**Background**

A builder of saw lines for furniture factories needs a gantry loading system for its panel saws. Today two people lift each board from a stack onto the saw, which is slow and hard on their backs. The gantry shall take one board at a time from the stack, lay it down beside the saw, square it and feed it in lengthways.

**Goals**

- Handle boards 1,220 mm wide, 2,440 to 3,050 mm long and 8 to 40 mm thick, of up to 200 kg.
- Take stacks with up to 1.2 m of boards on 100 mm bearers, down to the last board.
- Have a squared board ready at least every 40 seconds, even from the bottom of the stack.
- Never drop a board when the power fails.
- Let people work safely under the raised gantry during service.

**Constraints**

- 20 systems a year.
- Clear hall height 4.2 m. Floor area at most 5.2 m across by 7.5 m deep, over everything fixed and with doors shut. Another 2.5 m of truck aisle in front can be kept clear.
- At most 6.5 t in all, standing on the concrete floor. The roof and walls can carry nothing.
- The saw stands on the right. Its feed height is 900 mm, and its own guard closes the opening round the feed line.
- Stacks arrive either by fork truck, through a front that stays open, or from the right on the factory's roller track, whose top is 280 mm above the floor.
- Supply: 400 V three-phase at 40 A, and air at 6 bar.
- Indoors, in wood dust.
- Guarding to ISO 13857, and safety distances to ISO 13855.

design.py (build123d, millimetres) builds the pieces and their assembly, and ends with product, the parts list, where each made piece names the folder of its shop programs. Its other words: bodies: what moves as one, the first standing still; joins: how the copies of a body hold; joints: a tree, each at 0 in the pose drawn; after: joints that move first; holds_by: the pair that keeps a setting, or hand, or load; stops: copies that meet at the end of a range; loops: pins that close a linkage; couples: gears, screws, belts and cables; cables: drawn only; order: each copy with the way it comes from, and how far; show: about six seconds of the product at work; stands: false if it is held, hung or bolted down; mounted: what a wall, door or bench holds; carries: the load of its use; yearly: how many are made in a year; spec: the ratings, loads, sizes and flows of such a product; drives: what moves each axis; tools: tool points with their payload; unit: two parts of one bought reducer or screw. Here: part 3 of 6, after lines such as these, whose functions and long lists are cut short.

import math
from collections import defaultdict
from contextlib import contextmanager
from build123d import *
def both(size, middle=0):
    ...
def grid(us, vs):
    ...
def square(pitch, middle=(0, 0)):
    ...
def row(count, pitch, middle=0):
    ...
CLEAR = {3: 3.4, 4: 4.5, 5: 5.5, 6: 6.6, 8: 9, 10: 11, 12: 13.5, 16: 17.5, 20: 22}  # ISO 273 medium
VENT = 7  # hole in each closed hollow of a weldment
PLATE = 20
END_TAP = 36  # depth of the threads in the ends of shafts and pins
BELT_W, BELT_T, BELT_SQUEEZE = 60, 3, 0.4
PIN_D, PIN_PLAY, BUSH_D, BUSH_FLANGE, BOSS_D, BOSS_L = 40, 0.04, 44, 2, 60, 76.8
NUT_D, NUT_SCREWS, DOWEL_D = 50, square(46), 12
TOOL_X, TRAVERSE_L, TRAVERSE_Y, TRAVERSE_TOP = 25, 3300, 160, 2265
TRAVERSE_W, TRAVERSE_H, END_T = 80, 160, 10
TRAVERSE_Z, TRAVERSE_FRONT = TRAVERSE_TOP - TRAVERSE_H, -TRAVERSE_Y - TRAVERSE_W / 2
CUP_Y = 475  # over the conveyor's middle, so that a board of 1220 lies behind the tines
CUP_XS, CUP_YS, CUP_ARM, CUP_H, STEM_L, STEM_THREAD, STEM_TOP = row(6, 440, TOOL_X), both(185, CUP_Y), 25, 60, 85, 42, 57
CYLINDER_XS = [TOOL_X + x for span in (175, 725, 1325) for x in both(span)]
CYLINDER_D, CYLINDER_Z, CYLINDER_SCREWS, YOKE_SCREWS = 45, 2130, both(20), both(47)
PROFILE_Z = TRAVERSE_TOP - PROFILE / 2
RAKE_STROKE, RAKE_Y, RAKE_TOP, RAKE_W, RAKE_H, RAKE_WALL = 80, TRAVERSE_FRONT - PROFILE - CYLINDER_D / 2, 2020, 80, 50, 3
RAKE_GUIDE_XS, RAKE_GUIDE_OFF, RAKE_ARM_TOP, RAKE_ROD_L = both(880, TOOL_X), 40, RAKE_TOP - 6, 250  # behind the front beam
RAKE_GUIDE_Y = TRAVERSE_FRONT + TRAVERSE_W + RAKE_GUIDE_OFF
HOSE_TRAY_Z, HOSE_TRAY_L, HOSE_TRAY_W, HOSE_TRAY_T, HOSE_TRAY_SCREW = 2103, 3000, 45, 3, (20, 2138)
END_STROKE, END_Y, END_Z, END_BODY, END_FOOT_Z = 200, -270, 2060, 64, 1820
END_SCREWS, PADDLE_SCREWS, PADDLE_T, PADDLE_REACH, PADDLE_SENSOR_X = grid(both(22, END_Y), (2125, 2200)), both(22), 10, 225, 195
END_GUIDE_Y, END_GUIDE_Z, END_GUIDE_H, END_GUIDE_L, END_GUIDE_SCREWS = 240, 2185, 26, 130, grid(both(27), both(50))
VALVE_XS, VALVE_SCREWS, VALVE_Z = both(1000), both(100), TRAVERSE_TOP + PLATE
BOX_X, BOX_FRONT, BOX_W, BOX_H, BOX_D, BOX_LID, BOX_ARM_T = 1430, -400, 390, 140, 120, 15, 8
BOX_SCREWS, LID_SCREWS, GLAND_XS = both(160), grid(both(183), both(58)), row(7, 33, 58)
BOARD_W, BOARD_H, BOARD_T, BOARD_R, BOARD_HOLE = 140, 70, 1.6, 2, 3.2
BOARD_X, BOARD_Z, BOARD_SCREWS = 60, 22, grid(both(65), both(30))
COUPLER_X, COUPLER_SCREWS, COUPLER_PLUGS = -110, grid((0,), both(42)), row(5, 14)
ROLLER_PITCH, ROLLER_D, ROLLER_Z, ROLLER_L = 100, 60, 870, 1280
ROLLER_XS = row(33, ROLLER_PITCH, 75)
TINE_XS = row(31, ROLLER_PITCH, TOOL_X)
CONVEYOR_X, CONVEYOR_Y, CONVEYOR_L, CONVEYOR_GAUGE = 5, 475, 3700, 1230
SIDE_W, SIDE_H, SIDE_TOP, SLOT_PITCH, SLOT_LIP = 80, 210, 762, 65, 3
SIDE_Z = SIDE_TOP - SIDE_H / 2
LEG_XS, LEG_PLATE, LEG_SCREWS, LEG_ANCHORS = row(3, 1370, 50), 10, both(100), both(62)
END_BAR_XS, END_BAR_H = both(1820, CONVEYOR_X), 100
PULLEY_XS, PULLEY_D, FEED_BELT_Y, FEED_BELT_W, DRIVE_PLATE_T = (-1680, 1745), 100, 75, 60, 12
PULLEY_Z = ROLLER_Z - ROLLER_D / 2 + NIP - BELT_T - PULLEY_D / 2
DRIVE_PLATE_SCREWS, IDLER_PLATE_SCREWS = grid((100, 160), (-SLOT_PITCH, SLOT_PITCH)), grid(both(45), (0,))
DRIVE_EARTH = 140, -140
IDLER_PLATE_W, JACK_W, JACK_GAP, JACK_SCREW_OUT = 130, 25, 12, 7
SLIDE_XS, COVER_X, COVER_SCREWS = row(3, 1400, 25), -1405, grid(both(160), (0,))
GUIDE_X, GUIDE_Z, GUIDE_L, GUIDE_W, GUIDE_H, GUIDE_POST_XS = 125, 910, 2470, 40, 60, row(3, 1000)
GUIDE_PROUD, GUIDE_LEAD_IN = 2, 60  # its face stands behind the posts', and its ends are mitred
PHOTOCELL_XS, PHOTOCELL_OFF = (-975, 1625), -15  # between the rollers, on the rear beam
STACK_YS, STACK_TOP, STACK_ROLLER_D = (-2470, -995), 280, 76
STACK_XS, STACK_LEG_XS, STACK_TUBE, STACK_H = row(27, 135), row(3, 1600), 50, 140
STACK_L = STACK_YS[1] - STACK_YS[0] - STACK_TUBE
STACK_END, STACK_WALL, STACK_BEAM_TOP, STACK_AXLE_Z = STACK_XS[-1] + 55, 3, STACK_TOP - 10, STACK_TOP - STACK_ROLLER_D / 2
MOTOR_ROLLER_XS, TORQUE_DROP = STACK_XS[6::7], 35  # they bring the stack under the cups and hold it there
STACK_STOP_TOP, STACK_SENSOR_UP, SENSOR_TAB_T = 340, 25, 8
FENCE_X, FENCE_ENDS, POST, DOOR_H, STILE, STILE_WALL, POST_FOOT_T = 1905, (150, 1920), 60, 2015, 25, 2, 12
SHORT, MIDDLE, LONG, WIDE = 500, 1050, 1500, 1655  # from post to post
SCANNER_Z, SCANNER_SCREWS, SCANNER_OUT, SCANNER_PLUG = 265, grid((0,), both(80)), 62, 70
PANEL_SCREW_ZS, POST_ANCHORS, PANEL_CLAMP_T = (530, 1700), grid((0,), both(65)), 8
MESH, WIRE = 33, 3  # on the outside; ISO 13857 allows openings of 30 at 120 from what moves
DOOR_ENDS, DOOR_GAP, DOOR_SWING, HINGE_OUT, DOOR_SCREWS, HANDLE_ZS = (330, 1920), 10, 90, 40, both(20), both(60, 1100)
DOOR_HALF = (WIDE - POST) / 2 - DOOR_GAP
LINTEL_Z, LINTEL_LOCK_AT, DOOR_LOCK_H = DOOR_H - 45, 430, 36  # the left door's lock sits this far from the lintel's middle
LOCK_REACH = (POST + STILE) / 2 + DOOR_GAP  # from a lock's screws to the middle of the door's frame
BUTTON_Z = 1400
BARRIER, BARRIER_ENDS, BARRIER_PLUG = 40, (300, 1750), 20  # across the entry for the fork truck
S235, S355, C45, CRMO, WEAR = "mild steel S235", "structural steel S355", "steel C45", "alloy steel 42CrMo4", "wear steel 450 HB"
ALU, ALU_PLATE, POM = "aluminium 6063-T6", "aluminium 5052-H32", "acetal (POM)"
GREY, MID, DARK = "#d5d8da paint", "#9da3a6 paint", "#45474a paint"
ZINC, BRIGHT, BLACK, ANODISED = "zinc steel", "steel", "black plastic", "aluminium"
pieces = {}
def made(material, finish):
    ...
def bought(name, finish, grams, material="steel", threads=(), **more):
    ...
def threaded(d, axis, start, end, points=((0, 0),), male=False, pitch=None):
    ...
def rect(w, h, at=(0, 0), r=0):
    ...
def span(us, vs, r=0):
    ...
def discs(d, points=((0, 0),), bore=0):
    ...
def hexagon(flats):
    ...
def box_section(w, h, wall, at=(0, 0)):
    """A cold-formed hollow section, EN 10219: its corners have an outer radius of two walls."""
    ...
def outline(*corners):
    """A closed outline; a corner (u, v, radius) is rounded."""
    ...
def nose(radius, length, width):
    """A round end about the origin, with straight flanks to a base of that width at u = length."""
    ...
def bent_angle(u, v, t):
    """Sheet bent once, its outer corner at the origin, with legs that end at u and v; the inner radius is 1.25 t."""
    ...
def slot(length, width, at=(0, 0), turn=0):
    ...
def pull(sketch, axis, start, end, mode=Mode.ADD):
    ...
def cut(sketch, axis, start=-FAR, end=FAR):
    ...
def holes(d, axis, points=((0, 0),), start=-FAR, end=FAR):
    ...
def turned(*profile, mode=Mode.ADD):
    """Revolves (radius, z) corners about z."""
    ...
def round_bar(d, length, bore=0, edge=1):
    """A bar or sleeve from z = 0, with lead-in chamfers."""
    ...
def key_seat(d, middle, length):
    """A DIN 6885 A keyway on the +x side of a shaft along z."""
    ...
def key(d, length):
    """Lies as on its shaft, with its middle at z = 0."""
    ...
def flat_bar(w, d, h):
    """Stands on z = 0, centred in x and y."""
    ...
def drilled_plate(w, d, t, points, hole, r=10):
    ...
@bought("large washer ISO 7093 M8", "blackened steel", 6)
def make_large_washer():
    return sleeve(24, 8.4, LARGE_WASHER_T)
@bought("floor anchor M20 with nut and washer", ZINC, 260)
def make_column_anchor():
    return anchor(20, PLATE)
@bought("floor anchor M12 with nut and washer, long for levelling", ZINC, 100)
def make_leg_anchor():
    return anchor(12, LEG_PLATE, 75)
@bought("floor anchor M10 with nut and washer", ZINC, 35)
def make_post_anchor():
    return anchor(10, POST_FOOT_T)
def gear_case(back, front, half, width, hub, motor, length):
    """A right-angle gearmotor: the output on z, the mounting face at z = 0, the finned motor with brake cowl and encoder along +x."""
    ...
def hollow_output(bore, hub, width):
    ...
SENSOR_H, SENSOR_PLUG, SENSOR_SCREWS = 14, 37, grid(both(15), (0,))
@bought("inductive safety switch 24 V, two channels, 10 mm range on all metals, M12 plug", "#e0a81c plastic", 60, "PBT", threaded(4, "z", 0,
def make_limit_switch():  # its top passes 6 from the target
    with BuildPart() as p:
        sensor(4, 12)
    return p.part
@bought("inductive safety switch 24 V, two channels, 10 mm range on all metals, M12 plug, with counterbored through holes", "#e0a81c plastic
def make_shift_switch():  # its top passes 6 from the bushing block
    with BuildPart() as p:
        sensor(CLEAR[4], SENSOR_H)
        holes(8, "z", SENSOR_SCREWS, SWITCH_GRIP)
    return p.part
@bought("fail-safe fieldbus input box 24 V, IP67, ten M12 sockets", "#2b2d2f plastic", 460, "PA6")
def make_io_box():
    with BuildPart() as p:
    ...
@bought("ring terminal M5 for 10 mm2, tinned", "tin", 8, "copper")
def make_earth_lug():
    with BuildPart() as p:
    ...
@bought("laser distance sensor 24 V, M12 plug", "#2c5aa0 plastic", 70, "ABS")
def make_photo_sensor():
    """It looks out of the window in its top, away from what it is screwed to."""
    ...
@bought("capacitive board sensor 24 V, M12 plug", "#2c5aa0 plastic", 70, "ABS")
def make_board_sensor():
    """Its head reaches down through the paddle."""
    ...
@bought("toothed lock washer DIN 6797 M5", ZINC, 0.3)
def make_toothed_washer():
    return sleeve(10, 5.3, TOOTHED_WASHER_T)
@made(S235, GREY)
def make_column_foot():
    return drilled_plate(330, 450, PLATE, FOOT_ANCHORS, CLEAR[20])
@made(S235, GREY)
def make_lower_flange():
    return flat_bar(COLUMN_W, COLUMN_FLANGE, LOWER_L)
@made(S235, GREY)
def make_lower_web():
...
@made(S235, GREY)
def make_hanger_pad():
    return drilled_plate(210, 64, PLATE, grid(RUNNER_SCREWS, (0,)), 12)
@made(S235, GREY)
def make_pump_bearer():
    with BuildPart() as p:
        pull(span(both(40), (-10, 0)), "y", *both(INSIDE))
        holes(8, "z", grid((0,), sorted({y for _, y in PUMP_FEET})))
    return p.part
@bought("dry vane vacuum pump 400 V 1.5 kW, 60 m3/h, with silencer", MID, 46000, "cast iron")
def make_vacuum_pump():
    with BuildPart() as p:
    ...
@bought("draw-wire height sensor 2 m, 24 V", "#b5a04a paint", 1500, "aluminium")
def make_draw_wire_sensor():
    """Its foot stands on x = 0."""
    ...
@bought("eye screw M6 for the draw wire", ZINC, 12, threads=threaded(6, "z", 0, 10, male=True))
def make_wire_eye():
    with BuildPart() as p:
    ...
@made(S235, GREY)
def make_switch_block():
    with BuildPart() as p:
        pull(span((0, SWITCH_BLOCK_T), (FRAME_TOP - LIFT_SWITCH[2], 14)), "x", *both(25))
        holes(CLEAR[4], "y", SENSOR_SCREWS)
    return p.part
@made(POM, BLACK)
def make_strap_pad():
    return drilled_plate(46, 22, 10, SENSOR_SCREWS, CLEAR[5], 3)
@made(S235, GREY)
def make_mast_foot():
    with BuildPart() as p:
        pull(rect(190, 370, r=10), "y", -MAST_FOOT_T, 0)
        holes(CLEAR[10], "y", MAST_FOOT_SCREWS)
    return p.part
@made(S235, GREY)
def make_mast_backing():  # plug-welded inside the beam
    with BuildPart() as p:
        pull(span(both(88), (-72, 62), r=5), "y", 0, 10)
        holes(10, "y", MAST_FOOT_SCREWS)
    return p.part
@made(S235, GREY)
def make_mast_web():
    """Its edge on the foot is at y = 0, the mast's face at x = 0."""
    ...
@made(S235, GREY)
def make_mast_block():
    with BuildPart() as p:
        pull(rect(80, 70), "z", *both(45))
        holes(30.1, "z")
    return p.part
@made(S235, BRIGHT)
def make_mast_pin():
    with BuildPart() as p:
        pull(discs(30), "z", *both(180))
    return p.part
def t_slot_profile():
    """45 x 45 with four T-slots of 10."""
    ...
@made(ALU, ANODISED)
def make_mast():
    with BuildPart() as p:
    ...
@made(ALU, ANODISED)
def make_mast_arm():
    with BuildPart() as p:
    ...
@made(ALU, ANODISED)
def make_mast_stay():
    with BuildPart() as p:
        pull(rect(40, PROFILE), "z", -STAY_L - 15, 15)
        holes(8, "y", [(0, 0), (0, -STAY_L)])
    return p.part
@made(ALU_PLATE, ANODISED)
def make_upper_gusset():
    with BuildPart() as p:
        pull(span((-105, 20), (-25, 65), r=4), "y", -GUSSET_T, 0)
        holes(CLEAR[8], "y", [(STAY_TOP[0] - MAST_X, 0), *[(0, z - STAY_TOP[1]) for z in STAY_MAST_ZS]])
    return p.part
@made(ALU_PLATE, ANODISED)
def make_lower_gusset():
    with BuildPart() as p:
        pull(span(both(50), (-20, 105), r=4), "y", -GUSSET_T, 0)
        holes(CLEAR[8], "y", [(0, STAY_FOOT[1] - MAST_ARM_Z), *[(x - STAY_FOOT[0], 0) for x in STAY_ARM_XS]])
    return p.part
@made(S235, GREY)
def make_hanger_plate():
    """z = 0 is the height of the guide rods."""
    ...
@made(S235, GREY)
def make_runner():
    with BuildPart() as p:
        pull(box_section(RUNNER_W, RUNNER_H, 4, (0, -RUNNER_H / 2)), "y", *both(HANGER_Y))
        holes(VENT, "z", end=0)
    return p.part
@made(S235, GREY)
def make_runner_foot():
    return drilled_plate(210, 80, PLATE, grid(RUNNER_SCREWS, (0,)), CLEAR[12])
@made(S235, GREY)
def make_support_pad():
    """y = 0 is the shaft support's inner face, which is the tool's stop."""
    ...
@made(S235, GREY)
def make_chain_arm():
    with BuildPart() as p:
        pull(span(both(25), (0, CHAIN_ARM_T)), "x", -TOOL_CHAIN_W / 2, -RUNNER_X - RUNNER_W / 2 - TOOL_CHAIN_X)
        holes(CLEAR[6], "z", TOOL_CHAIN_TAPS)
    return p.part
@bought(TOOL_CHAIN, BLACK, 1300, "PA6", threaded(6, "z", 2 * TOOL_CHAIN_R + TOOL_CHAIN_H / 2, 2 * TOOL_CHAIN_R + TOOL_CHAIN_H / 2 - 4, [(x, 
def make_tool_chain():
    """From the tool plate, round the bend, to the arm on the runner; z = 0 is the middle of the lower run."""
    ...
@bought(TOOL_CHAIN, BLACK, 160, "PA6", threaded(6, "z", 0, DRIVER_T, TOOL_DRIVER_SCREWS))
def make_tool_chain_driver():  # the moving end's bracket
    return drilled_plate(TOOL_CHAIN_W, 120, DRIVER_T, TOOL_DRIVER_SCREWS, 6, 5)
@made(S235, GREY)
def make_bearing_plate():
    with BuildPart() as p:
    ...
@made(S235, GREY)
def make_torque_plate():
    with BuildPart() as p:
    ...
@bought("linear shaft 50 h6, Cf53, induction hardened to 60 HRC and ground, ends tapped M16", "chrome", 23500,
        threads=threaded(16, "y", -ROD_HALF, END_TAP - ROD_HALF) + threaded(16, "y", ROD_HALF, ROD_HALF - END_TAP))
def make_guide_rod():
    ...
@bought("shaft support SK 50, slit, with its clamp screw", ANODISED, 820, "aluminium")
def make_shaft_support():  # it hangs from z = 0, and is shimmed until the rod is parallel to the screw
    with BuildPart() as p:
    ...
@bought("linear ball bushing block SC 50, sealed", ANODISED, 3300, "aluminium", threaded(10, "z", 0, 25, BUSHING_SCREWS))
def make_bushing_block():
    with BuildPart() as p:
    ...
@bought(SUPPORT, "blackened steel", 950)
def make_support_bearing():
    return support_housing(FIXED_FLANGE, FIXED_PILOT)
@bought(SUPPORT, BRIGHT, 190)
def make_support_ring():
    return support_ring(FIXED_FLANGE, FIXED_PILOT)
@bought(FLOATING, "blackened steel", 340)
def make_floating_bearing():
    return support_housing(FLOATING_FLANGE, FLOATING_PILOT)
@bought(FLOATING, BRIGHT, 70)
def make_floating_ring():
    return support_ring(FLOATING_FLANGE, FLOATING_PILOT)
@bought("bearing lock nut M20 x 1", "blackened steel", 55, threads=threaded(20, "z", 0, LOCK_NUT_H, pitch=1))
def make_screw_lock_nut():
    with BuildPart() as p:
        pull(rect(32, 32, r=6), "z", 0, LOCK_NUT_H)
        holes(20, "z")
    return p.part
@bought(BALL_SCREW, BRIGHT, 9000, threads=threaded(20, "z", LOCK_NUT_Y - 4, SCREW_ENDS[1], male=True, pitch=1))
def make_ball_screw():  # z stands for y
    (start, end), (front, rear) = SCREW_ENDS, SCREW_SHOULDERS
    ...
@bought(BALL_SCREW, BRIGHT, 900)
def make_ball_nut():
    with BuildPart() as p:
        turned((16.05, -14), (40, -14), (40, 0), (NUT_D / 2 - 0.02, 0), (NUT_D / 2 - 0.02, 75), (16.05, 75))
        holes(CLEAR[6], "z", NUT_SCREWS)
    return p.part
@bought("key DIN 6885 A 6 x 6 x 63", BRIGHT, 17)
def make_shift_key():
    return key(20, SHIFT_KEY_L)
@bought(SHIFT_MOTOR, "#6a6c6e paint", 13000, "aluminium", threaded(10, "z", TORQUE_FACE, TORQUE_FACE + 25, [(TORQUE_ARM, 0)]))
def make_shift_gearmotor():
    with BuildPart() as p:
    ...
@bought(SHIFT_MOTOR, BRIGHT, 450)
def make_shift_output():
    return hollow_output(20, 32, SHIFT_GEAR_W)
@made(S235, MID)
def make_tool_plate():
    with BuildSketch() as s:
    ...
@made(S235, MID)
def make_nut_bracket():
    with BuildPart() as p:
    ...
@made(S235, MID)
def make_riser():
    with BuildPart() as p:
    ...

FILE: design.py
pieces["Dowel"] = {"bought": "ISO2338 12x30"}


def make_dowel():
    with BuildPart() as p:
        round_bar(DOWEL_D, 30, edge=1.2)
    return p.part


def traverse_tube(wall):
    pull(box_section(TRAVERSE_W, TRAVERSE_H, wall, (0, -TRAVERSE_H / 2)), "x", *both(TRAVERSE_L / 2))


@made(S235, MID)
def make_front_traverse_beam():
    with BuildPart() as p:
        traverse_tube(6)
        holes(6, "y", [(x + u - TOOL_X, PROFILE_Z - TRAVERSE_TOP) for x in CYLINDER_XS for u in CYLINDER_SCREWS], end=0)
    return p.part


@made(S235, MID)
def make_reservoir_beam():  # welded shut, it keeps the vacuum when the power fails
    with BuildPart() as p:
        traverse_tube(5)
        holes(24, "z", [(x - TOOL_X, 0) for x in VALVE_XS], -TRAVERSE_H / 2)
    return p.part


@made(S235, MID)
def make_traverse_end():
    with BuildPart() as p:
        pull(span((END_Y - 40, END_GUIDE_Y + 42), (-TRAVERSE_H - 8, 8), r=8), "x", *both(END_T / 2))
        holes(CLEAR[6], "x", [(y, z - TRAVERSE_TOP) for y, z in END_SCREWS])
        holes(CLEAR[8], "x", [(END_GUIDE_Y + y, END_GUIDE_Z - TRAVERSE_TOP + z) for y, z in END_GUIDE_SCREWS])
    return p.part


@made(S235, MID)
def make_cup_arm():
    with BuildPart() as p:
        pull(span(both(20), (-CUP_ARM, 0)), "y", TRAVERSE_FRONT + 5, CUP_YS[1] + 40)
        holes(CLEAR[16], "z", grid((0,), CUP_YS))
        holes(4, "z", [(0, CUP_Y + y) for y, _ in SENSOR_SCREWS], end=12 - CUP_ARM)
    return p.part


@made(S235, MID)
def make_valve_pad():  # welded all round, and its threads are blind, so that the reservoir stays shut
    with BuildPart() as p:
        pull(rect(240, 50, r=5), "z", 0, PLATE)
        holes(24, "z")
        holes(8, "z", grid(VALVE_SCREWS, (0,)), PLATE - 13)
    return p.part


@made(S235, MID)
def make_box_arm():
    with BuildPart() as p:
        pull(span(both(20), (0, BOX_ARM_T)), "y", BOX_FRONT + 25, TRAVERSE_FRONT + 60)
        holes(CLEAR[6], "z", [(0, BOX_FRONT + BOX_D / 2)])
    return p.part


@made(ALU, ANODISED)
def make_cylinder_profile():
    with BuildPart() as p:
        pull(t_slot_profile(), "x", *both(1610))
        holes(CLEAR[6], "y", [(x + u - TOOL_X, 0) for x in CYLINDER_XS for u in CYLINDER_SCREWS])
    return p.part


G_QUARTER = 13.16, 1.337


@bought("spring plunger M16, 25 stroke, G1/4, with ball valve and hose elbow", ZINC, 210,
        threads=threaded(16, "z", 0, STEM_THREAD, male=True) + threaded(G_QUARTER[0], "z", -STEM_L, -STEM_L - 10, male=True, pitch=G_QUARTER[1]))
def make_cup_stem():
    r = G_QUARTER[0] / 2
    with BuildPart() as p:
        turned((3, -STEM_L - 10), (r, -STEM_L - 10), (r, -STEM_L), (11, -STEM_L), (11, 6 - STEM_L), (9, 6 - STEM_L), (9, -10), (8, -10), (8, STEM_THREAD), (6, STEM_THREAD), (6, STEM_TOP), (3, STEM_TOP))
        pull(hexagon(24), "z", -10, 0)
        holes(6, "z")
    return p.part


@bought("bellows suction cup 125, nitrile, G1/4", "#55585b rubber", 190, "rubber NBR", threaded(G_QUARTER[0], "z", 0, -12, pitch=G_QUARTER[1]))
def make_suction_cup():
    r = G_QUARTER[0] / 2
    with BuildPart() as p:
        turned((r, 0), (16, 0), (16, -10), (38, -12), (58, -26), (42, -42), (62.5, 2 - CUP_H), (62.5, -CUP_H), (59, -CUP_H), (37, -42), (53, -26), (36, -16), (r, -16))
    return p.part


SEAL_D, SEAL_CORD, SEAL_GROOVE = 30, 3, 2.4
pieces["Port seal"] = {"bought": f"ORING {SEAL_D}x{SEAL_CORD}"}


def make_port_seal():
    with BuildPart() as p:
        Torus((SEAL_D + SEAL_CORD) / 2, SEAL_CORD / 2)
    return p.part


def valve_foot(sealed=True):
    pull(rect(230, 50, r=4), "z", 0, 12)
    holes(CLEAR[8], "z", grid(VALVE_SCREWS, (0,)))
    if sealed:
        cut(discs(SEAL_D + 8, bore=SEAL_D), "z", 0, SEAL_GROOVE)


@bought("vacuum filter G3/4 with check valve", "#2b2d2f paint", 1600, "aluminium")
def make_vacuum_filter():
    with BuildPart() as p:
        valve_foot()
        pull(discs(110), "z", 12, 160)
        pull(discs(34, [(0, 120)], 25), "y", 40, 85)
        holes(24, "z", end=40)
    return p.part


@bought("vacuum valve block 24 V, two zones with blow-off, gauge and vacuum switch", ANODISED, 2200, "aluminium")
def make_vacuum_valve():
    with BuildPart() as p:
        valve_foot()
        pull(rect(170, 60, r=4), "z", 12, 70)
        pull(rect(36, 40, (-55, 0), r=3) + rect(36, 40, (55, 0), r=3), "z", 70, 110)
        pull(discs(50, [(0, 90)]), "y", -25, 5)
        pull(discs(15, [(-20, 50)]), "x", 85, 103)  # plug
        pull(discs(15, [(-20, 50)]), "x", -103, -85)  # air for the blow-off
        holes(24, "z", end=40)
    return p.part


@bought("valve terminal 24 V, three 5/2 valves with pilot-operated check valves, 0.5 bar regulator for the paddles' down stroke, air pressure switch", "#3a3c3f plastic", 900, "aluminium")
def make_air_valves():
    with BuildPart() as p:
        valve_foot(sealed=False)
        pull(rect(160, 50, r=3), "z", 12, 40)
        pull(discs(14, [(15, 30)]), "x", 80, 98)  # plug
        pull(discs(18, [(-15, 30)]), "x", -98, -80)  # air inlet
        pull(discs(14, [(15, 30)]), "x", -98, -80)  # on to the blow-off
        for x in row(3, 45):
            pull(rect(30, 60, (x, 0), r=3), "z", 40, 85)
    return p.part


RAKE_CYLINDER, RAKE_RODS = "twin-rod pneumatic cylinder 2 x 20, stroke 80, 6 bar, with reed switches", grid(both(20), (0,))
TRAY_TAP = [(HOSE_TRAY_SCREW[0], HOSE_TRAY_SCREW[1] - CYLINDER_Z)]


@bought(RAKE_CYLINDER, "#b9bcbe paint", 850, "aluminium", threaded(5, "y", -CYLINDER_D / 2, 9 - CYLINDER_D / 2, TRAY_TAP))
def make_rake_cylinder():
    with BuildPart() as p:
        pull(rect(70, CYLINDER_D, r=4), "z", 0, TRAVERSE_TOP - CYLINDER_Z)
        cut(span(both(5), (-CYLINDER_D, 4 - CYLINDER_D / 2)), "z")
        holes(12.05, "z", RAKE_RODS, 0, 8)
        holes(20.05, "z", RAKE_RODS, 8, 18 + RAKE_STROKE)
        holes(CLEAR[6], "y", grid(CYLINDER_SCREWS, (PROFILE_Z - CYLINDER_Z,)))
        holes(5, "y", TRAY_TAP, end=9 - CYLINDER_D / 2)
    return p.part


@bought(RAKE_CYLINDER, "chrome", 380, threads=threaded(6, "z", RAKE_TOP - CYLINDER_Z, RAKE_TOP - CYLINDER_Z + 10, grid(YOKE_SCREWS, (0,))))
def make_rake_piston():
    yoke = RAKE_TOP - CYLINDER_Z
    with BuildPart() as p:
        pull(rect(110, 36, r=4), "z", yoke, yoke + 10)
        pull(discs(12, RAKE_RODS), "z", yoke + 10, 8)
        pull(discs(20, RAKE_RODS), "z", 8, 18)
        holes(6, "z", grid(YOKE_SCREWS, (0,)))
    return p.part


@made(S235, "#b4b9bc paint")
def make_rake_rail():
    """The screws' heads pass between the tines and through the lower wall."""
    screw_holes = [(x + u - TOOL_X, 0) for x in CYLINDER_XS for u in YOKE_SCREWS]
    with BuildPart() as p:
        pull(box_section(RAKE_W, RAKE_H, RAKE_WALL, (0, -RAKE_H / 2)), "x", *both(TINE_XS[-1] - TOOL_X + 25))
        holes(CLEAR[6], "z", screw_holes, -RAKE_H / 2)
        holes(11, "z", screw_holes, end=-RAKE_H / 2)
    return p.part


@made(S235, "#b4b9bc paint")
def make_rake_arm():  # y = 0 is the guide rod
    with BuildPart() as p:
        pull(span(both(30), (-PLATE, 0)), "y", RAKE_Y + RAKE_W / 2 - RAKE_GUIDE_Y, 25)
        holes(CLEAR[16], "z")
    return p.part


@made(CRMO, BRIGHT)
def make_rake_rod():  # the two rods take the push on the tines, so that the cylinders only lift
    return pin(RAKE_ROD_L, (16, 0, END_TAP))


@made(S235, MID)
def make_rake_guide():  # the base lies at -y
    with BuildPart() as p:
        pull(nose(36, RAKE_GUIDE_OFF, 100).rotate(Axis.Z, -90), "z", *both(PLATE / 2))
        holes(BUSH_D, "z")  # H7
    return p.part


@made(ALU, ANODISED)
def make_hose_tray():
    """Its back lies on y = 0, the floor points to +y."""
    w, t = HOSE_TRAY_W, HOSE_TRAY_T
    with BuildPart() as p:
        pull(outline((0, 0), (w, 0), (w, t), (t, t), (t, w), (0, w)), "x", *both(HOSE_TRAY_L / 2))
        holes(CLEAR[5], "y", [(TOOL_X - x - HOSE_TRAY_SCREW[0], HOSE_TRAY_SCREW[1] - HOSE_TRAY_Z) for x in CYLINDER_XS])
    return p.part


TINE_W, TINE_H, TINE_L, TINE_T, COMB_BACK = 32, 73, 170, 8, 42
COMB_GAPS = [both((ROLLER_PITCH - TINE_W) / 2, x) for x in row(len(TINE_XS) - 1, ROLLER_PITCH)]


@made(S235, "#b4b9bc paint")
def make_tine_comb():
    """The tines point to +y; the back lies against the rail's face."""
    with BuildPart() as p:
        pull(bent_angle(TINE_L, TINE_H + COMB_BACK, TINE_T), "x", *both(TINE_XS[-1] - TOOL_X + TINE_W / 2))
        cut(Sketch([span(gap, (-1, TINE_H)) for gap in COMB_GAPS]), "y")
    return p.part


END_CYLINDER, END_RODS = "twin-rod pneumatic cylinder 2 x 25, stroke 200, 6 bar, with reed switches", grid((0,), both(14))
END_HOLES = [(y - END_Y, z - END_Z) for y, z in END_SCREWS]


@bought(END_CYLINDER, ANODISED, 2600, "aluminium", threaded(6, "x", -END_BODY / 2, 14 - END_BODY / 2, END_HOLES))
def make_end_cylinder():
    """Its mounting face is at -x."""
    with BuildPart() as p:
        pull(rect(END_BODY, END_BODY, r=6), "z", 0, 350)
        for y in both(END_BODY / 2):
            cut(rect(8, 8, (0, y)), "z", 20, 330)
        holes(16.05, "z", END_RODS, 0, 40)
        holes(25.05, "z", END_RODS, 40, 60 + END_STROKE)
        holes(6, "x", END_HOLES, -END_BODY / 2, 14 - END_BODY / 2)
    return p.part


@bought(END_CYLINDER, "chrome", 1100, threads=threaded(6, "z", END_FOOT_Z - END_Z, END_FOOT_Z - END_Z + 15, grid(PADDLE_SCREWS, (0,))))
def make_end_piston():
    foot = END_FOOT_Z - END_Z
    with BuildPart() as p:
        pull(rect(60, 50, r=4), "z", foot, foot + 15)
        pull(discs(16, END_RODS), "z", foot + 15, 40)
        pull(discs(25, END_RODS), "z", 40, 60)
        holes(6, "z", grid(PADDLE_SCREWS, (0,)))
    return p.part


END_ROD_D, END_ROD_IN = 25, END_BODY / 2 - END_GUIDE_H
END_ROD_TOP = END_GUIDE_Z + END_GUIDE_L / 2


@bought("tandem linear ball bushing block SC 25 L, sealed", ANODISED, 1180, "aluminium", threaded(8, "x", -END_GUIDE_H, 18 - END_GUIDE_H, END_GUIDE_SCREWS))
def make_end_guide():
    """Its mounting face is at -x."""
    face = -END_GUIDE_H
    with BuildPart() as p:
        pull(outline((face, -38), (14, -38), (25, -26), (25, 26), (14, 38), (face, 38)), "z", *both(END_GUIDE_L / 2))
        holes(END_ROD_D + 0.05, "z")
        holes(8, "x", END_GUIDE_SCREWS, face, face + 18)
    return p.part


@bought("linear shaft 25 h6, hardened and ground, one end tapped M10", "chrome", 1650, threads=threaded(10, "z", 0, 25))
def make_end_rod():
    with BuildPart() as p:
        round_bar(END_ROD_D, END_ROD_TOP - END_FOOT_Z)
        holes(10, "z", end=25)
    return p.part


def paddle(inward):
    """A bar from the cylinder to the guide rod. Its tongue lies with 90 N on the end of a board of 3000 or more, so that this peels off the stack."""
    rod, tip = END_GUIDE_Y - END_Y, inward * PADDLE_REACH
    pull(outline((-35 * inward, -30, 8), (-35 * inward, rod + 30, 8), (tip, rod + 30, 8), (tip, rod - 30, 8), (35 * inward, rod - 30, 20), (35 * inward, -30, 8)), "z", -PADDLE_T, 0)
    for d, points in ((6, grid(PADDLE_SCREWS, (0,))), (10, [(inward * END_ROD_IN, rod)])):
        for x, y in points:
            with Locations(Pos(x, y, -PADDLE_T) * Rot(180, 0, 0)):
                CounterSinkHole(CLEAR[d] / 2, 1.12 * d, 2 * PADDLE_T, counter_sink_angle=90)


@made(ALU_PLATE, ANODISED)
def make_paddle():
    with BuildPart() as p:
        paddle(-1)
    return p.part


@made(ALU_PLATE, ANODISED)
def make_left_paddle():
    with BuildPart() as p:
        paddle(1)
        holes(14, "z", [(PADDLE_SENSOR_X, END_GUIDE_Y - END_Y)])  # for the board sensor's head
        holes(4, "z", [(PADDLE_SENSOR_X + x, END_GUIDE_Y - END_Y) for x, _ in SENSOR_SCREWS])
    return p.part


BOX_WALL, BOX_BOSS = 3, 10
BOX_BACK = BOX_D - BOX_WALL
BOX_MOUNTS = grid(BOX_SCREWS, (BOX_D / 2,))
BOARD_MOUNTS = [(BOARD_X + x, BOARD_Z + z) for x, z in BOARD_SCREWS]
COUPLER_MOUNTS = [(COUPLER_X + x, z) for x, z in COUPLER_SCREWS]
GLANDS = grid(GLAND_XS, (-45,))


@bought("terminal box 390 x 140 x 120, IP65, with mounting bosses", "#a9adb0 paint", 2600, threads=[
    *threaded(6, "z", -BOX_H / 2, 12 - BOX_H / 2, BOX_MOUNTS), *threaded(4, "y", BOX_LID, BOX_LID + 14, LID_SCREWS),
    *threaded(3, "y", BOX_BACK - BOX_BOSS, BOX_BACK - 1, BOARD_MOUNTS), *threaded(4, "y", BOX_BACK - BOX_BOSS, BOX_BACK - 1, COUPLER_MOUNTS),
    *threaded(16, "y", BOX_D, BOX_BACK, GLANDS, pitch=1.5)])
def make_terminal_box():
    """y = 0 is the front of its lid."""
    with BuildPart() as p:
        pull(rect(BOX_W, BOX_H, r=5), "y", BOX_LID, BOX_D)
        cut(rect(BOX_W - 2 * BOX_WALL, BOX_H - 2 * BOX_WALL, r=2), "y", 0, BOX_BACK)
        pull(discs(20, LID_SCREWS), "y", BOX_LID, BOX_BACK)
        pull(discs(16, BOX_MOUNTS), "z", -BOX_H / 2, 15 - BOX_H / 2)
        pull(discs(7, BOARD_MOUNTS) + discs(12, COUPLER_MOUNTS), "y", BOX_BACK - BOX_BOSS, BOX_BACK)
        holes(4, "y", LID_SCREWS, 0, BOX_LID + 14)
        holes(6, "z", BOX_MOUNTS, end=12 - BOX_H / 2)
        holes(3, "y", BOARD_MOUNTS, 0, BOX_BACK - 1)
        holes(4, "y", COUPLER_MOUNTS, 0, BOX_BACK - 1)
        holes(16, "y", GLANDS)
    return p.part


@bought("lid for the terminal box 390 x 140, with gasket", "#a9adb0 paint", 800)
def make_box_lid():
    with BuildPart() as p:
        pull(rect(BOX_W, BOX_H, r=5), "y", 0, BOX_LID)
        cut(rect(BOX_W - 2 * BOX_WALL, BOX_H - 2 * BOX_WALL, r=2), "y", BOX_WALL, BOX_LID)
        pull(discs(20, LID_SCREWS), "y", BOX_WALL, BOX_LID)
        holes(CLEAR[4], "y", LID_SCREWS)
        holes(8, "y", LID_SCREWS, 0, 5)
    return p.part


pieces["Cable gland"] = {"bought": "GLAND M16"}


def make_cable_gland():
    with BuildPart() as p:
        turned((5, -8), (8, -8), (8, 3.5), (7.6, 3.5), (7.6, 5.5), (10.6, 5.5), (10.6, 19), (7.6, 25), (5, 25))
        pull(hexagon(19), "z", 0, 3.5)
        holes(10, "z")
    return p.part


@bought("fieldbus coupler 24 V, 16 inputs, 1 analogue input, 8 outputs", "#d9d9d2 plastic", 240, "PC")
def make_fieldbus_coupler():
    with BuildPart() as p:
        pull(rect(100, 100, r=3), "y", -4, 0)
        pull(rect(100, 68, r=3), "y", -60, -4)
        pull(discs(11, grid((BOX_D / 2 - BOX_BACK + BOX_BOSS,), COUPLER_PLUGS)), "x", 50, 62)
        holes(CLEAR[4], "y", COUPLER_SCREWS)
    return p.part


@made("FR4", "green")
def make_interface_board():
    return drilled_plate(BOARD_W, BOARD_H, BOARD_T, BOARD_SCREWS, BOARD_HOLE, BOARD_R)


# ---------------------------------------------------------------- Conveyor and stack track

SLOT_ZS = row(3, SLOT_PITCH)


@made(ALU, "#c9c9c4 aluminium")
def make_conveyor_beam():
    """80 x 210 with three T-slots of 8 in each side."""
    half = SIDE_W / 2
    with BuildSketch() as s:
        RectangleRounded(SIDE_W, SIDE_H, 2)
        Rectangle(SIDE_W - 10, SIDE_H - 20, mode=Mode.SUBTRACT)
        with Locations(*grid((0,), SLOT_ZS)):
            Rectangle(SIDE_W, 5)
        with Locations(*grid(both(half - 8), SLOT_ZS)):
            Rectangle(16, 28)
        with Locations(*grid(both(half - SLOT_LIP - 5), SLOT_ZS)):
            Rectangle(10, 18, mode=Mode.SUBTRACT)
        with Locations(*grid(both(half), SLOT_ZS)):
            Rectangle(10, 8.4, mode=Mode.SUBTRACT)
    with BuildPart() as p:
        pull(s.sketch, "x", *both(CONVEYOR_L / 2))
        holes(6, "z", [(x - CONVEYOR_X, 0) for x in ROLLER_XS], SIDE_H / 2 - 11)
        holes(8, "z", [(x - CONVEYOR_X, 0) for x in END_BAR_XS], SIDE_H / 2 - 11)
        holes(4, "z", [(x - CONVEYOR_X, PHOTOCELL_OFF + y) for x in PHOTOCELL_XS for y, _ in SENSOR_SCREWS], SIDE_H / 2 - 11)
        holes(8, "z", [(x + u - CONVEYOR_X, 0) for x in LEG_XS for u in LEG_SCREWS], end=11 - SIDE_H / 2)
    return p.part


@bought("T-slot nut M8 for slot 8", ZINC, 14, threads=threaded(8, "z", 0, -8))
def make_slot_nut():
    with BuildPart() as p:
        pull(rect(22, 17), "z", -8, 0)
        holes(8, "z")
    return p.part


LEG_L = SIDE_TOP - SIDE_H - 2 * LEG_PLATE


@made(S235, GREY)
def make_leg():
    with BuildPart() as p:
        pull(box_section(165, SIDE_W, 4), "z", 0, LEG_L)
        holes(12, "y", [(0, 150)])
    return p.part


@made(S235, GREY)
def make_leg_foot():
    return drilled_plate(185, 165, LEG_PLATE, grid((0,), LEG_ANCHORS), CLEAR[12], 5)


@made(S235, GREY)
def make_leg_head():
    return drilled_plate(226, SIDE_W, LEG_PLATE, grid(LEG_SCREWS, (0,)), CLEAR[8], 5)


@made(S235, GREY)
def make_leg_tie():
    with BuildPart() as p:
        pull(box_section(80, 60, 3), "y", *both((CONVEYOR_GAUGE - SIDE_W) / 2))
        holes(VENT, "z", end=0)
    return p.part


@made(ALU, ANODISED)
def make_end_bar():
    with BuildPart() as p:
        pull(span(both(12.5), (0, END_BAR_H)), "y", *both((CONVEYOR_GAUGE + SIDE_W) / 2))
        holes(CLEAR[8], "z", grid((0,), both(CONVEYOR_GAUGE / 2)))
    return p.part


HOLDER_FOOT, AXLE_STUB = 8, 12


@bought("roller holder for a 12 axle, moulded", BLACK, 70, "PA6-GF30")
def make_roller_holder():
    """Stands over the middle of the beam, its back at -y."""
    back, high = -SIDE_W / 2, ROLLER_Z - SIDE_TOP
    with BuildPart() as p:
        pull(span(both(18), (back, 14), r=3), "z", 0, HOLDER_FOOT)
        pull(span(both(15), (0, high)) + discs(54, [(0, high)]), "y", back, back + 13)
        cut(slot(60, AXLE_STUB, (0, high + 30 - AXLE_STUB / 2), 90), "y", back + 3, back + 13)
        holes(CLEAR[6], "z")
    return p.part


def roller_tube(d, length, axle):
    """With its two bearing caps."""
    half, r = length / 2, axle / 2 + 0.05
    with BuildPart() as p:
        turned((r, -half), (d / 2, -half), (d / 2, half), (r, half), (r, half - 20), (d / 2 - 2, half - 20), (d / 2 - 2, 20 - half), (r, 20 - half))
    return p.part


def roller_axle(d, length, tube):
    """With the shoulders of its two bearings."""
    half, r, ring = length / 2, d / 2, tube / 2 - 20.1
    turned((0, -half), (r, -half), (r, -ring), (r + 4, -ring), (r + 4, 5 - ring), (r, 5 - ring), (r, ring - 5), (r + 4, ring - 5), (r + 4, ring), (r, ring), (r, half), (0, half))


FEED_ROLLER = "conveyor roller 60 x 1280 with sealed ball bearings"
STACK_ROLLER = "conveyor roller 76 x 1415 with sealed ball bearings, axle tapped M10"
MOTOR_ROLLER = "motor roller 76 x 1405, 400 V 0.09 kW, geared, 0.13 m/s, with brake and torque arm, axle tapped M10"
STACK_AXLE_D, STACK_AXLE_TAP, TORQUE_ARM_T = 17, 22, 8
STACK_AXLE_THREADS = [thread for end in (-1, 1) for thread in threaded(10, "z", end * STACK_L / 2, end * (STACK_L / 2 - STACK_AXLE_TAP))]


@bought(FEED_ROLLER, "#a8a49a paint", 3700)
def make_feed_roller():
    return roller_tube(ROLLER_D, ROLLER_L, AXLE_STUB)


@bought(FEED_ROLLER, ZINC, 1150)
def make_feed_axle():
    with BuildPart() as p:
        roller_axle(AXLE_STUB, CONVEYOR_GAUGE + SIDE_W - 6.4, ROLLER_L)
    return p.part


def tapped_axle(tube):
    """It drops in between the beams, so each roller comes out by itself."""
    roller_axle(STACK_AXLE_D, STACK_L, tube)
    holes(10, "z", end=STACK_AXLE_TAP - STACK_L / 2)
    holes(10, "z", start=STACK_L / 2 - STACK_AXLE_TAP)


@bought(STACK_ROLLER, ZINC, 5500)
def make_stack_roller():
    return roller_tube(STACK_ROLLER_D, STACK_L - 10, STACK_AXLE_D)


@bought(STACK_ROLLER, ZINC, 2500, threads=STACK_AXLE_THREADS)
def make_stack_axle():
    with BuildPart() as p:
        tapped_axle(STACK_L - 10)
    return p.part


@bought(MOTOR_ROLLER, ZINC, 7500)
def make_motor_roller():
    return roller_tube(STACK_ROLLER_D, STACK_L - 20, STACK_AXLE_D)


@bought(MOTOR_ROLLER, ZINC, 5500, threads=STACK_AXLE_THREADS + threaded(6, "z", STACK_L / 2, STACK_L / 2 - TORQUE_ARM_T, [(0, TORQUE_DROP)]))
def make_motor_axle():  # +y points down
    end = STACK_L / 2
    with BuildPart() as p:
        pull(discs(26) + span(both(13), (0, 60)), "z", end - TORQUE_ARM_T, end)
        pull(discs(16, [(0, end - 9)]), "y", 50, 75)  # gland
        tapped_axle(STACK_L - 20)
        pull(discs(STACK_ROLLER_D - 10), "z", end - 380, end - 60)  # motor, gearing and brake
        holes(6, "z", [(0, TORQUE_DROP)], end - TORQUE_ARM_T)
    return p.part


FEED_MOTOR, FEED_GEAR_W, FEED_GEAR_SCREWS = "right-angle geared motor 400 V 0.75 kW, 15:1, IP54", 120, square(80)
BEAM_INNER = CONVEYOR_Y - (CONVEYOR_GAUGE - SIDE_W) / 2
FEED_GEAR_Y = BEAM_INNER + DRIVE_PLATE_T


@made(S235, GREY)
def make_drive_plate():
    """z = 0 is the middle of the beam, x = 0 the pulley."""
    high = PULLEY_Z - SIDE_Z
    with BuildPart() as p:
        pull(outline((-85, -200, 5), (185, -200, 5), (185, 100, 10), (70, 100, 10), (70, high + 65, 10), (-85, high + 65, 10)), "y", 0, DRIVE_PLATE_T)
        holes(CLEAR[8], "y", DRIVE_PLATE_SCREWS)
        holes(5, "y", [DRIVE_EARTH])
        holes(50, "y", [(0, high)])
        for x, z in FEED_GEAR_SCREWS:
            with Locations(Plane.XZ * Pos(x, high + z)):
                CounterSinkHole(CLEAR[10] / 2, 11.2, counter_sink_angle=90)
    return p.part


@bought(FEED_MOTOR, "#5c6166 paint", 17000, "aluminium", threaded(10, "z", 0, 20, FEED_GEAR_SCREWS))
def make_feed_gearmotor():
    with BuildPart() as p:
        gear_case(65, 75, 65, FEED_GEAR_W, 40, 118, 340)
        pull(rect(90, 80, (170, 0), r=6), "z", 100, 160)  # terminal box
        pull(discs(22, [(170, 0)]), "z", 160, 180)  # gland
        holes(10, "z", FEED_GEAR_SCREWS, 0, 20)
    return p.part


@bought(FEED_MOTOR, BRIGHT, 800)
def make_feed_output():
    return hollow_output(25, 40, FEED_GEAR_W)


PULLEY_W, PULLEY_KEY, CROWN = 70, (70, 80), 0.5  # the crown keeps the belt in the middle
PULLEY_AT = FEED_BELT_Y - PULLEY_W / 2 - FEED_GEAR_Y


@made(C45, BRIGHT)
def make_drive_pulley():  # z = 0 is the gearmotor's mounting face
    r, shoulder, end = PULLEY_D / 2, FEED_GEAR_W + 5, PULLEY_AT + PULLEY_W
    with BuildPart() as p:
        turned((0, 2.5), (11.5, 2.5), (12.49, 3.5), (12.49, shoulder), (20, shoulder), (20, PULLEY_AT), (r - CROWN - 1, PULLEY_AT), (r - CROWN, PULLEY_AT + 1),
               (r, PULLEY_AT + 20), (r, end - 20), (r - CROWN, end - 1), (r - CROWN - 1, end), (0, end))
        key_seat(25, *PULLEY_KEY)
        holes(10, "z", end=28)
    return p.part


@bought("key DIN 6885 A 8 x 7 x 80", BRIGHT, 34)
def make_pulley_key():
    return key(25, PULLEY_KEY[1])


@made(S235, MID)
def make_idler_plate():  # it slides in the T-slot to tension the belt
    high, half = PULLEY_Z - SIDE_Z, IDLER_PLATE_W / 2
    with BuildPart() as p:
        pull(outline((-half, -25, 5), (half, -25, 5), (half, 25, 20), (35, high + 35, 15), (-35, high + 35, 15), (-half, 25, 20)), "y", 0, DRIVE_PLATE_T)
        holes(CLEAR[8], "y", IDLER_PLATE_SCREWS)
        holes(CLEAR[16], "y", [(0, high)])
    return p.part


@made(S235, ZINC)
def make_jack_block():  # its screw pushes the idler plate outward
    with BuildPart() as p:
        pull(span(both(JACK_W / 2), (0, PLATE)), "z", *both(SLOT_PITCH + 15))
        holes(CLEAR[8], "y", grid((0,), SLOT_ZS[::2]))
        holes(8, "x", [(JACK_SCREW_OUT, 0)])
    return p.part


IDLER, IDLER_STUD_L = "belt idler 100 x 70 with sealed ball bearings, on a stud M16", 30


@bought(IDLER, ZINC, 1300, threads=threaded(16, "z", 0, -IDLER_STUD_L, male=True))
def make_idler_stud():
    end = PULLEY_AT + PULLEY_W
    with BuildPart() as p:
        turned((0, -IDLER_STUD_L), (8, -IDLER_STUD_L), (8, 0), (18, 0), (18, PULLEY_AT - 0.1), (12.5, PULLEY_AT - 0.1), (12.5, end + 0.1), (16, end + 0.1), (16, end + 4), (0, end + 4))
    return p.part


@bought(IDLER, ZINC, 1500)
def make_idler():
    with BuildPart() as p:
        pull(discs(PULLEY_D, bore=25.1), "z", PULLEY_AT, PULLEY_AT + PULLEY_W)
    return p.part


@bought("endless flat drive belt 60 x 3, polyamide, rubber face and low-friction fabric back", "#2f6b45 rubber", 1500, "rubber")
def make_feed_belt():
    run = PULLEY_XS[1] - PULLEY_XS[0]
    with BuildPart() as p:
        pull(slot(run + PULLEY_D + 2 * BELT_T, PULLEY_D + 2 * BELT_T), "y", *both(FEED_BELT_W / 2))
        cut(slot(run + PULLEY_D, PULLEY_D), "y")
    return p.part


SLIDE_H, SLIDE_T, SLIDE_L, CUSHION_T, CUSHION_SQUEEZE = 30, 6, 3240, 10, 2.5
SLIDE_Z = PULLEY_Z + PULLEY_D / 2 + CUSHION_SQUEEZE - CUSHION_T - SLIDE_H


@made(S235, BRIGHT)
def make_slide_rail():
    with BuildPart() as p:
        pull(box_section(FEED_BELT_W + 10, SLIDE_H, 3, (0, SLIDE_H / 2)), "x", *both(SLIDE_L / 2))
    return p.part


@bought("slide strip 56 x 10, self-adhesive soft foam faced with UHMW polyethylene", "#e6e6e0 plastic", 260, "foam")
def make_slide_strip():  # squeezed by a quarter, it presses the belt on each roller with 20 N, less than lifts one
    return flat_bar(SLIDE_L, FEED_BELT_W - 4, CUSHION_T)


@made(S235, BRIGHT)
def make_slide_bracket():
    with BuildPart() as p:
        pull(bent_angle(FEED_BELT_Y - BEAM_INNER + 25, SIDE_Z - SLIDE_Z - 20, SLIDE_T), "x", *both(25))
        holes(CLEAR[10], "y", [(0, SIDE_Z + z - SLIDE_Z) for z in SLOT_ZS[1:]])  # wide, to set the belt against the rollers
    return p.part


@made(POM, BLACK)
def make_corner_cover():
    with BuildPart() as p:
        pull(rect(395, SIDE_H, r=3), "y", -6, 0)
        holes(CLEAR[8], "y", COVER_SCREWS)
        cut(Sketch([rect(365, 6, (0, z)) for z in both(SLOT_PITCH / 2)]), "y")  # grooves, cut through
    return p.part


@made(S235, GREY)
def make_guide_rail():
    """The boards' side is at -y."""
    half, lead = GUIDE_L / 2, GUIDE_W * math.tan(math.radians(GUIDE_LEAD_IN))
    with BuildPart() as p:
        pull(box_section(GUIDE_W, GUIDE_H, 4), "x", -half, half)
        for end in (-1, 1):
            cut(outline((end * half, GUIDE_W / 2), (end * half, -GUIDE_W / 2), (end * (half - lead), -GUIDE_W / 2)), "z")
    return p.part


GUIDE_POST_WALL = 4


@made(S235, GREY)
def make_guide_post():
    """It ends under the rail; the screws' heads pass through the rear wall."""
    screw_holes = grid((0,), SLOT_ZS[1:])
    with BuildPart() as p:
        pull(box_section(50, GUIDE_W, GUIDE_POST_WALL, (0, GUIDE_W / 2)), "z", -25, GUIDE_Z - GUIDE_H / 2 - SIDE_Z)
        holes(CLEAR[8], "y", screw_holes, end=GUIDE_W / 2)
        holes(15, "y", screw_holes, GUIDE_W / 2)
    return p.part


@made(S235, GREY)
def make_stack_beam():
    """The rollers' side is at -y; the screws' heads pass through the other wall."""
    axles, arms = grid(STACK_XS, (STACK_AXLE_Z - STACK_BEAM_TOP,)), grid(MOTOR_ROLLER_XS, (STACK_AXLE_Z - TORQUE_DROP - STACK_BEAM_TOP,))
    with BuildPart() as p:
        pull(box_section(STACK_TUBE, STACK_H, STACK_WALL, (0, -STACK_H / 2)), "x", *both(STACK_END))
        holes(CLEAR[10], "y", axles, end=0)
        holes(18, "y", axles, 0)
        holes(CLEAR[6], "y", arms, end=0)
        holes(12, "y", arms, 0)
    return p.part


@made(S235, GREY)
def make_stack_stop():  # across the left end of the track
    with BuildPart() as p:
        pull(box_section(STACK_TUBE, STACK_H, 4, (0, -STACK_H / 2)), "y", *both(STACK_L / 2 + STACK_TUBE))
    return p.part


@made(S235, GREY)
def make_sensor_tab():
    with BuildPart() as p:
        pull(span((-SENSOR_TAB_T, 0), both(30)), "z", -STACK_SENSOR_UP, 18)
        holes(4, "x", SENSOR_SCREWS)
    return p.part


@made(S235, GREY)
def make_stack_leg():
    with BuildPart() as p:
        pull(box_section(100, 40, 3), "z", 0, STACK_BEAM_TOP - STACK_H - LEG_PLATE)
        holes(VENT, "y", [(0, 60)], 0)
    return p.part


STACK_ANCHORS = grid((0,), both(65))  # beside the beam, where a drill reaches them


@made(S235, GREY)
def make_stack_foot():
    return drilled_plate(120, 170, LEG_PLATE, STACK_ANCHORS, CLEAR[12], 5)


# ---------------------------------------------------------------- Fence

PANEL_H = FENCE_ENDS[1] - FENCE_ENDS[0]
BUTTON_SCREWS = grid((0,), both(45))


HINGE_HOLE_ZS = [z + off for z in PANEL_SCREW_ZS for off in DOOR_SCREWS]


def post(height, hinged=False):
    """A button box goes on its face at +x."""
    pull(box_section(POST, POST, 5), "z", 0, height - POST_FOOT_T)
    for axis in "xy":
        holes(5, axis, [(0, z - POST_FOOT_T) for z in PANEL_SCREW_ZS])
    holes(5, "x", [(y, BUTTON_Z - POST_FOOT_T + z) for y, z in BUTTON_SCREWS], 0)
    if hinged:
        holes(5, "x", [(0, z - POST_FOOT_T) for z in HINGE_HOLE_ZS])


@made(S235, DARK)
def make_fence_post():
    with BuildPart() as p:
        post(FENCE_ENDS[1])
    return p.part


@made(S235, DARK)
def make_entry_post():
    with BuildPart() as p:
        post(FENCE_ENDS[1])
        holes(5, "y", around((0, SCANNER_Z - POST_FOOT_T), SCANNER_SCREWS))
    return p.part


@made(S235, DARK)
def make_door_post():
    with BuildPart() as p:
        post(FENCE_ENDS[1], hinged=True)
    return p.part


@made(S235, DARK)
def make_gate_post():
    with BuildPart() as p:
        post(DOOR_H, hinged=True)
    return p.part


@made(S235, DARK)
def make_post_foot():
    return drilled_plate(72, 180, POST_FOOT_T, POST_ANCHORS, CLEAR[10], 5)


@made(S235, DARK)
def make_lintel():
    with BuildPart() as p:
        pull(box_section(POST, 80, 5), "y", *both((WIDE - POST) / 2))
        holes(5, "x", [(LINTEL_LOCK_AT + y, DOOR_ENDS[1] - STILE / 2 + LOCK_REACH - LINTEL_Z) for y in DOOR_SCREWS], 0)
        holes(VENT, "z", end=0)
    return p.part


@made(S235, GREY)
def make_stile():
    """The post's side is at -x; the screws' heads pass through the other wall."""
    screw_holes = [(0, z - FENCE_ENDS[0]) for z in PANEL_SCREW_ZS]
    with BuildPart() as p:
        pull(box_section(STILE, STILE, STILE_WALL), "z", 0, PANEL_H)
        holes(CLEAR[5], "x", screw_holes, end=0)
        holes(11, "x", screw_holes, 0)
    return p.part


@bought("panel clamp for a 25 frame, moulded", BLACK, 18, "PA6-GF30")
def make_panel_clamp():
    """The post's face is at x = 0."""
    with BuildPart() as p:
        pull(rect(42, 44, r=5), "x", 0, PANEL_CLAMP_T + 10)
        cut(span((PANEL_CLAMP_T, STILE), both(STILE / 2 + 0.1)), "z")
        holes(CLEAR[5], "x")
    return p.part


def between_stiles(pitch):
    return pitch - POST - 2 * (PANEL_CLAMP_T + STILE)


def panel_rail(pitch):
    with BuildPart() as p:
        pull(box_section(STILE, STILE, STILE_WALL), "x", *both(between_stiles(pitch) / 2))
        holes(4, "z", end=0)
    return p.part


def mesh(w, h=PANEL_H - STILE):
    """Upright wires on y = 0, level ones in front of them."""
    upright, level = flat_bar(WIRE, WIRE, h), flat_bar(w, WIRE, WIRE)
    return Part([Pos(x, -WIRE / 2, -h / 2) * upright.solid() for x in row(int(w / MESH), MESH)]
                + [Pos(0, -1.5 * WIRE, z - WIRE / 2) * level.solid() for z in row(int(h / MESH), MESH)])


@made(S235, GREY)
def make_short_rail():
    return panel_rail(SHORT)


@made(S235, GREY)
def make_middle_rail():
    return panel_rail(MIDDLE)


@made(S235, GREY)
def make_long_rail():
    return panel_rail(LONG)


@made(S235, GREY)
def make_wide_rail():
    return panel_rail(WIDE)


@bought("welded steel wire mesh 33 x 33 x 3, cut to 399 wide", GREY, 2300)
def make_short_mesh():
    return mesh(between_stiles(SHORT) + STILE)


@bought("welded steel wire mesh 33 x 33 x 3, cut to 949 wide", GREY, 5500)
def make_middle_mesh():
    return mesh(between_stiles(MIDDLE) + STILE)


@bought("welded steel wire mesh 33 x 33 x 3, cut to 1399 wide", GREY, 8200)
def make_long_mesh():
    return mesh(between_stiles(LONG) + STILE)


@bought("welded steel wire mesh 33 x 33 x 3, cut to 1554 wide", GREY, 9100)
def make_wide_mesh():
    return mesh(between_stiles(WIDE) + STILE)


DOOR_INNER = DOOR_HALF - STILE


@made(S235, GREY)
def make_door_stile():
    with BuildPart() as p:
        pull(box_section(STILE, STILE, 3), "z", *DOOR_ENDS)
        holes(CLEAR[6], "y", grid((0,), (*HINGE_HOLE_ZS, *HANDLE_ZS)))
    return p.part

@made(S235, GREY)
def make_door_rail():
    with BuildPart() as p:
        pull(box_section(STILE, STILE, 3), "x", *both(DOOR_INNER))
        holes(CLEAR[6], "y", [(x - LINTEL_LOCK_AT, 0) for x in DOOR_SCREWS])
    return p.part


@bought("welded steel wire mesh 33 x 33 x 3, cut to 1525 x 1552", GREY, 7900)
def make_door_mesh():
    return mesh(2 * DOOR_INNER, DOOR_ENDS[1] - DOOR_ENDS[0] - 2 * STILE + 12)


DOOR_HINGE, HINGE_FACE = "bolt-on door hinge with a stop at 90 degrees", 4
HINGE_POST_X, HINGE_STILE_X = -(POST + DOOR_GAP) / 2, (STILE + DOOR_GAP) / 2


@bought(DOOR_HINGE, BLACK, 260, "zinc")
def make_hinge_bracket():  # the pin lies on z, the door toward +x, the cell toward +y
    with BuildPart() as p:
        pull(span((HINGE_POST_X - 20, 0), (HINGE_FACE, HINGE_OUT - POST / 2)) + discs(20) + span((-6, HINGE_FACE), (-22, 0)), "z", *both(45))
        cut(discs(20.4) + span((-10, 10), (-25, 0)), "z", *both(28))
        pull(discs(10), "z", *both(28))
        holes(CLEAR[5], "y", grid((HINGE_POST_X,), DOOR_SCREWS))
    return p.part


@bought(DOOR_HINGE, BLACK, 330, "zinc")
def make_hinge_leaf():
    with BuildPart() as p:
        pull(span((DOOR_GAP / 2, DOOR_GAP / 2 + STILE), (HINGE_FACE, HINGE_OUT - STILE / 2)), "z", *both(45))
        holes(20.4, "z", start=27.8)
        holes(20.4, "z", end=-27.8)
        pull(discs(20), "z", *both(27.8))
        holes(10.1, "z")
        holes(CLEAR[6], "y", grid((HINGE_STILE_X,), DOOR_SCREWS))
    return p.part


HANDLE_TAPS = grid((0,), both((HANDLE_ZS[1] - HANDLE_ZS[0]) / 2))


@bought("bow handle 120, M6", BLACK, 60, "PA6-GF30", threaded(6, "z", 0, 14, HANDLE_TAPS))
def make_door_handle():
    outside, inside = HANDLE_TAPS[1][1] + 9, HANDLE_TAPS[1][1] - 9
    with BuildPart() as p:
        pull(outline((-outside, 0), (-inside, 0), (-inside, 36, 10), (inside, 36, 10), (inside, 0), (outside, 0), (outside, 48, 20), (-outside, 48, 20)), "x", *both(10))
        holes(6, "z", HANDLE_TAPS, 0, 14)
    return p.part


LOCK_SCREWS, LOCK_PLATE_T = grid((0,), DOOR_SCREWS), (POST - STILE) / 2


@bought("magnetic guard lock 24 V, 500 N, coded, two channels, with escape release", "#2b2d2f plastic", 650, "PBT")
def make_door_lock():
    """It holds the door shut until the gantry stands. It lies on z = 0 and reaches over the door's frame toward +x."""
    with BuildPart() as p:
        pull(span((-20, LOCK_REACH + 20), both(30), r=4), "z", 0, DOOR_LOCK_H)
        pull(discs(30, [(LOCK_REACH - 10, 0)]), "z", DOOR_LOCK_H, DOOR_LOCK_H + 8)  # escape release
        pull(discs(14, [(0, DOOR_LOCK_H / 2)]), "x", -35, -20)  # plug
        holes(CLEAR[5], "z", LOCK_SCREWS)
    return p.part


@bought("coded armature plate for the guard lock", ZINC, 190, threads=threaded(6, "z", -LOCK_PLATE_T, 13 - LOCK_PLATE_T, LOCK_SCREWS))
def make_lock_plate():
    with BuildPart() as p:
        pull(rect(STILE, 60, r=3), "z", -LOCK_PLATE_T, 0)
        holes(6, "z", LOCK_SCREWS, end=13 - LOCK_PLATE_T)
    return p.part


def barrier_bar():
    pull(rect(BARRIER, BARRIER, r=4), "z", *BARRIER_ENDS)
    holes(CLEAR[5], "x", grid((0,), PANEL_SCREW_ZS))


@bought("safety light barrier 24 V, type 4, four beams, sender and receiver in one bar", "#d9b310 paint", 2100, "aluminium")
def make_light_barrier():
    with BuildPart() as p:
        barrier_bar()
        pull(discs(14), "z", BARRIER_ENDS[0] - BARRIER_PLUG, BARRIER_ENDS[0])
    return p.part


@bought("passive mirror bar for four beams", "#d9b310 paint", 1800, "aluminium")
def make_mirror_bar():
    with BuildPart() as p:
        barrier_bar()
    return p.part


@bought("safety laser scanner 24 V, type 3, 275 degrees, protective field to 4 m, two channels, on its bracket", "#d9b310 paint", 1300, "aluminium")
def make_safety_scanner():  # the post's face is at z = 0, and y is up
    with BuildPart() as p:
        pull(rect(44, 180, r=5), "z", 0, 6)
        pull(span(both(53), (6, 2 * SCANNER_OUT - 6), r=15), "y", -55, 15)
        pull(discs(86, [(0, SCANNER_OUT)]), "y", 15, 60)  # optics
        pull(discs(14, [(0, SCANNER_OUT)]), "y", -SCANNER_PLUG, -55)
        holes(CLEAR[5], "z", SCANNER_SCREWS)
    return p.part


def stop_box():
    pull(rect(44, 110, r=5), "z", 0, 6)
    pull(rect(56, 70, r=6), "z", 6, 55)
    turned((0, 55), (11, 55), (11, 68), (20, 70), (20, 78, 4), (0, 82))
    holes(CLEAR[5], "z", BUTTON_SCREWS)


@bought("emergency stop button in its box, two channels, 24 V", "#d9b310 plastic", 220, "PC")
def make_stop_button():
    with BuildPart() as p:
        stop_box()
    return p.part


@bought("control box 24 V: two-channel emergency stop, reset button and key switch that locks the restart out", "#d9b310 plastic", 480, "PC")
def make_control_box():
    with BuildPart() as p:
        stop_box()
        pull(span(both(28), (53, 145), r=6), "z", 0, 55)
        pull(discs(28, grid((0,), both(22, 99))), "z", 55, 66)
    return p.part


# ---------------------------------------------------------------- Putting it together
# Each copy is placed, given to its body, joined and entered in the order of assembly by one call.
# Screws and nuts are set with medium thread locker, and the feet are levelled on shims and grouted

UP, DOWN, LEFT, RIGHT, FRONT, REAR = (0, 0, 1), (0, 0, -1), (-1, 0, 0), (1, 0, 0), (0, -1, 0), (0, 1, 0)
TURN = Rot(0, 0, 180)
places, bodies, joins, joints, mounted, order = defaultdict(list), defaultdict(list, frame=[]), [], [], [], []
nest = [(Location(), "frame", order)]


def times(way, length):
    return tuple(length * v for v in way)
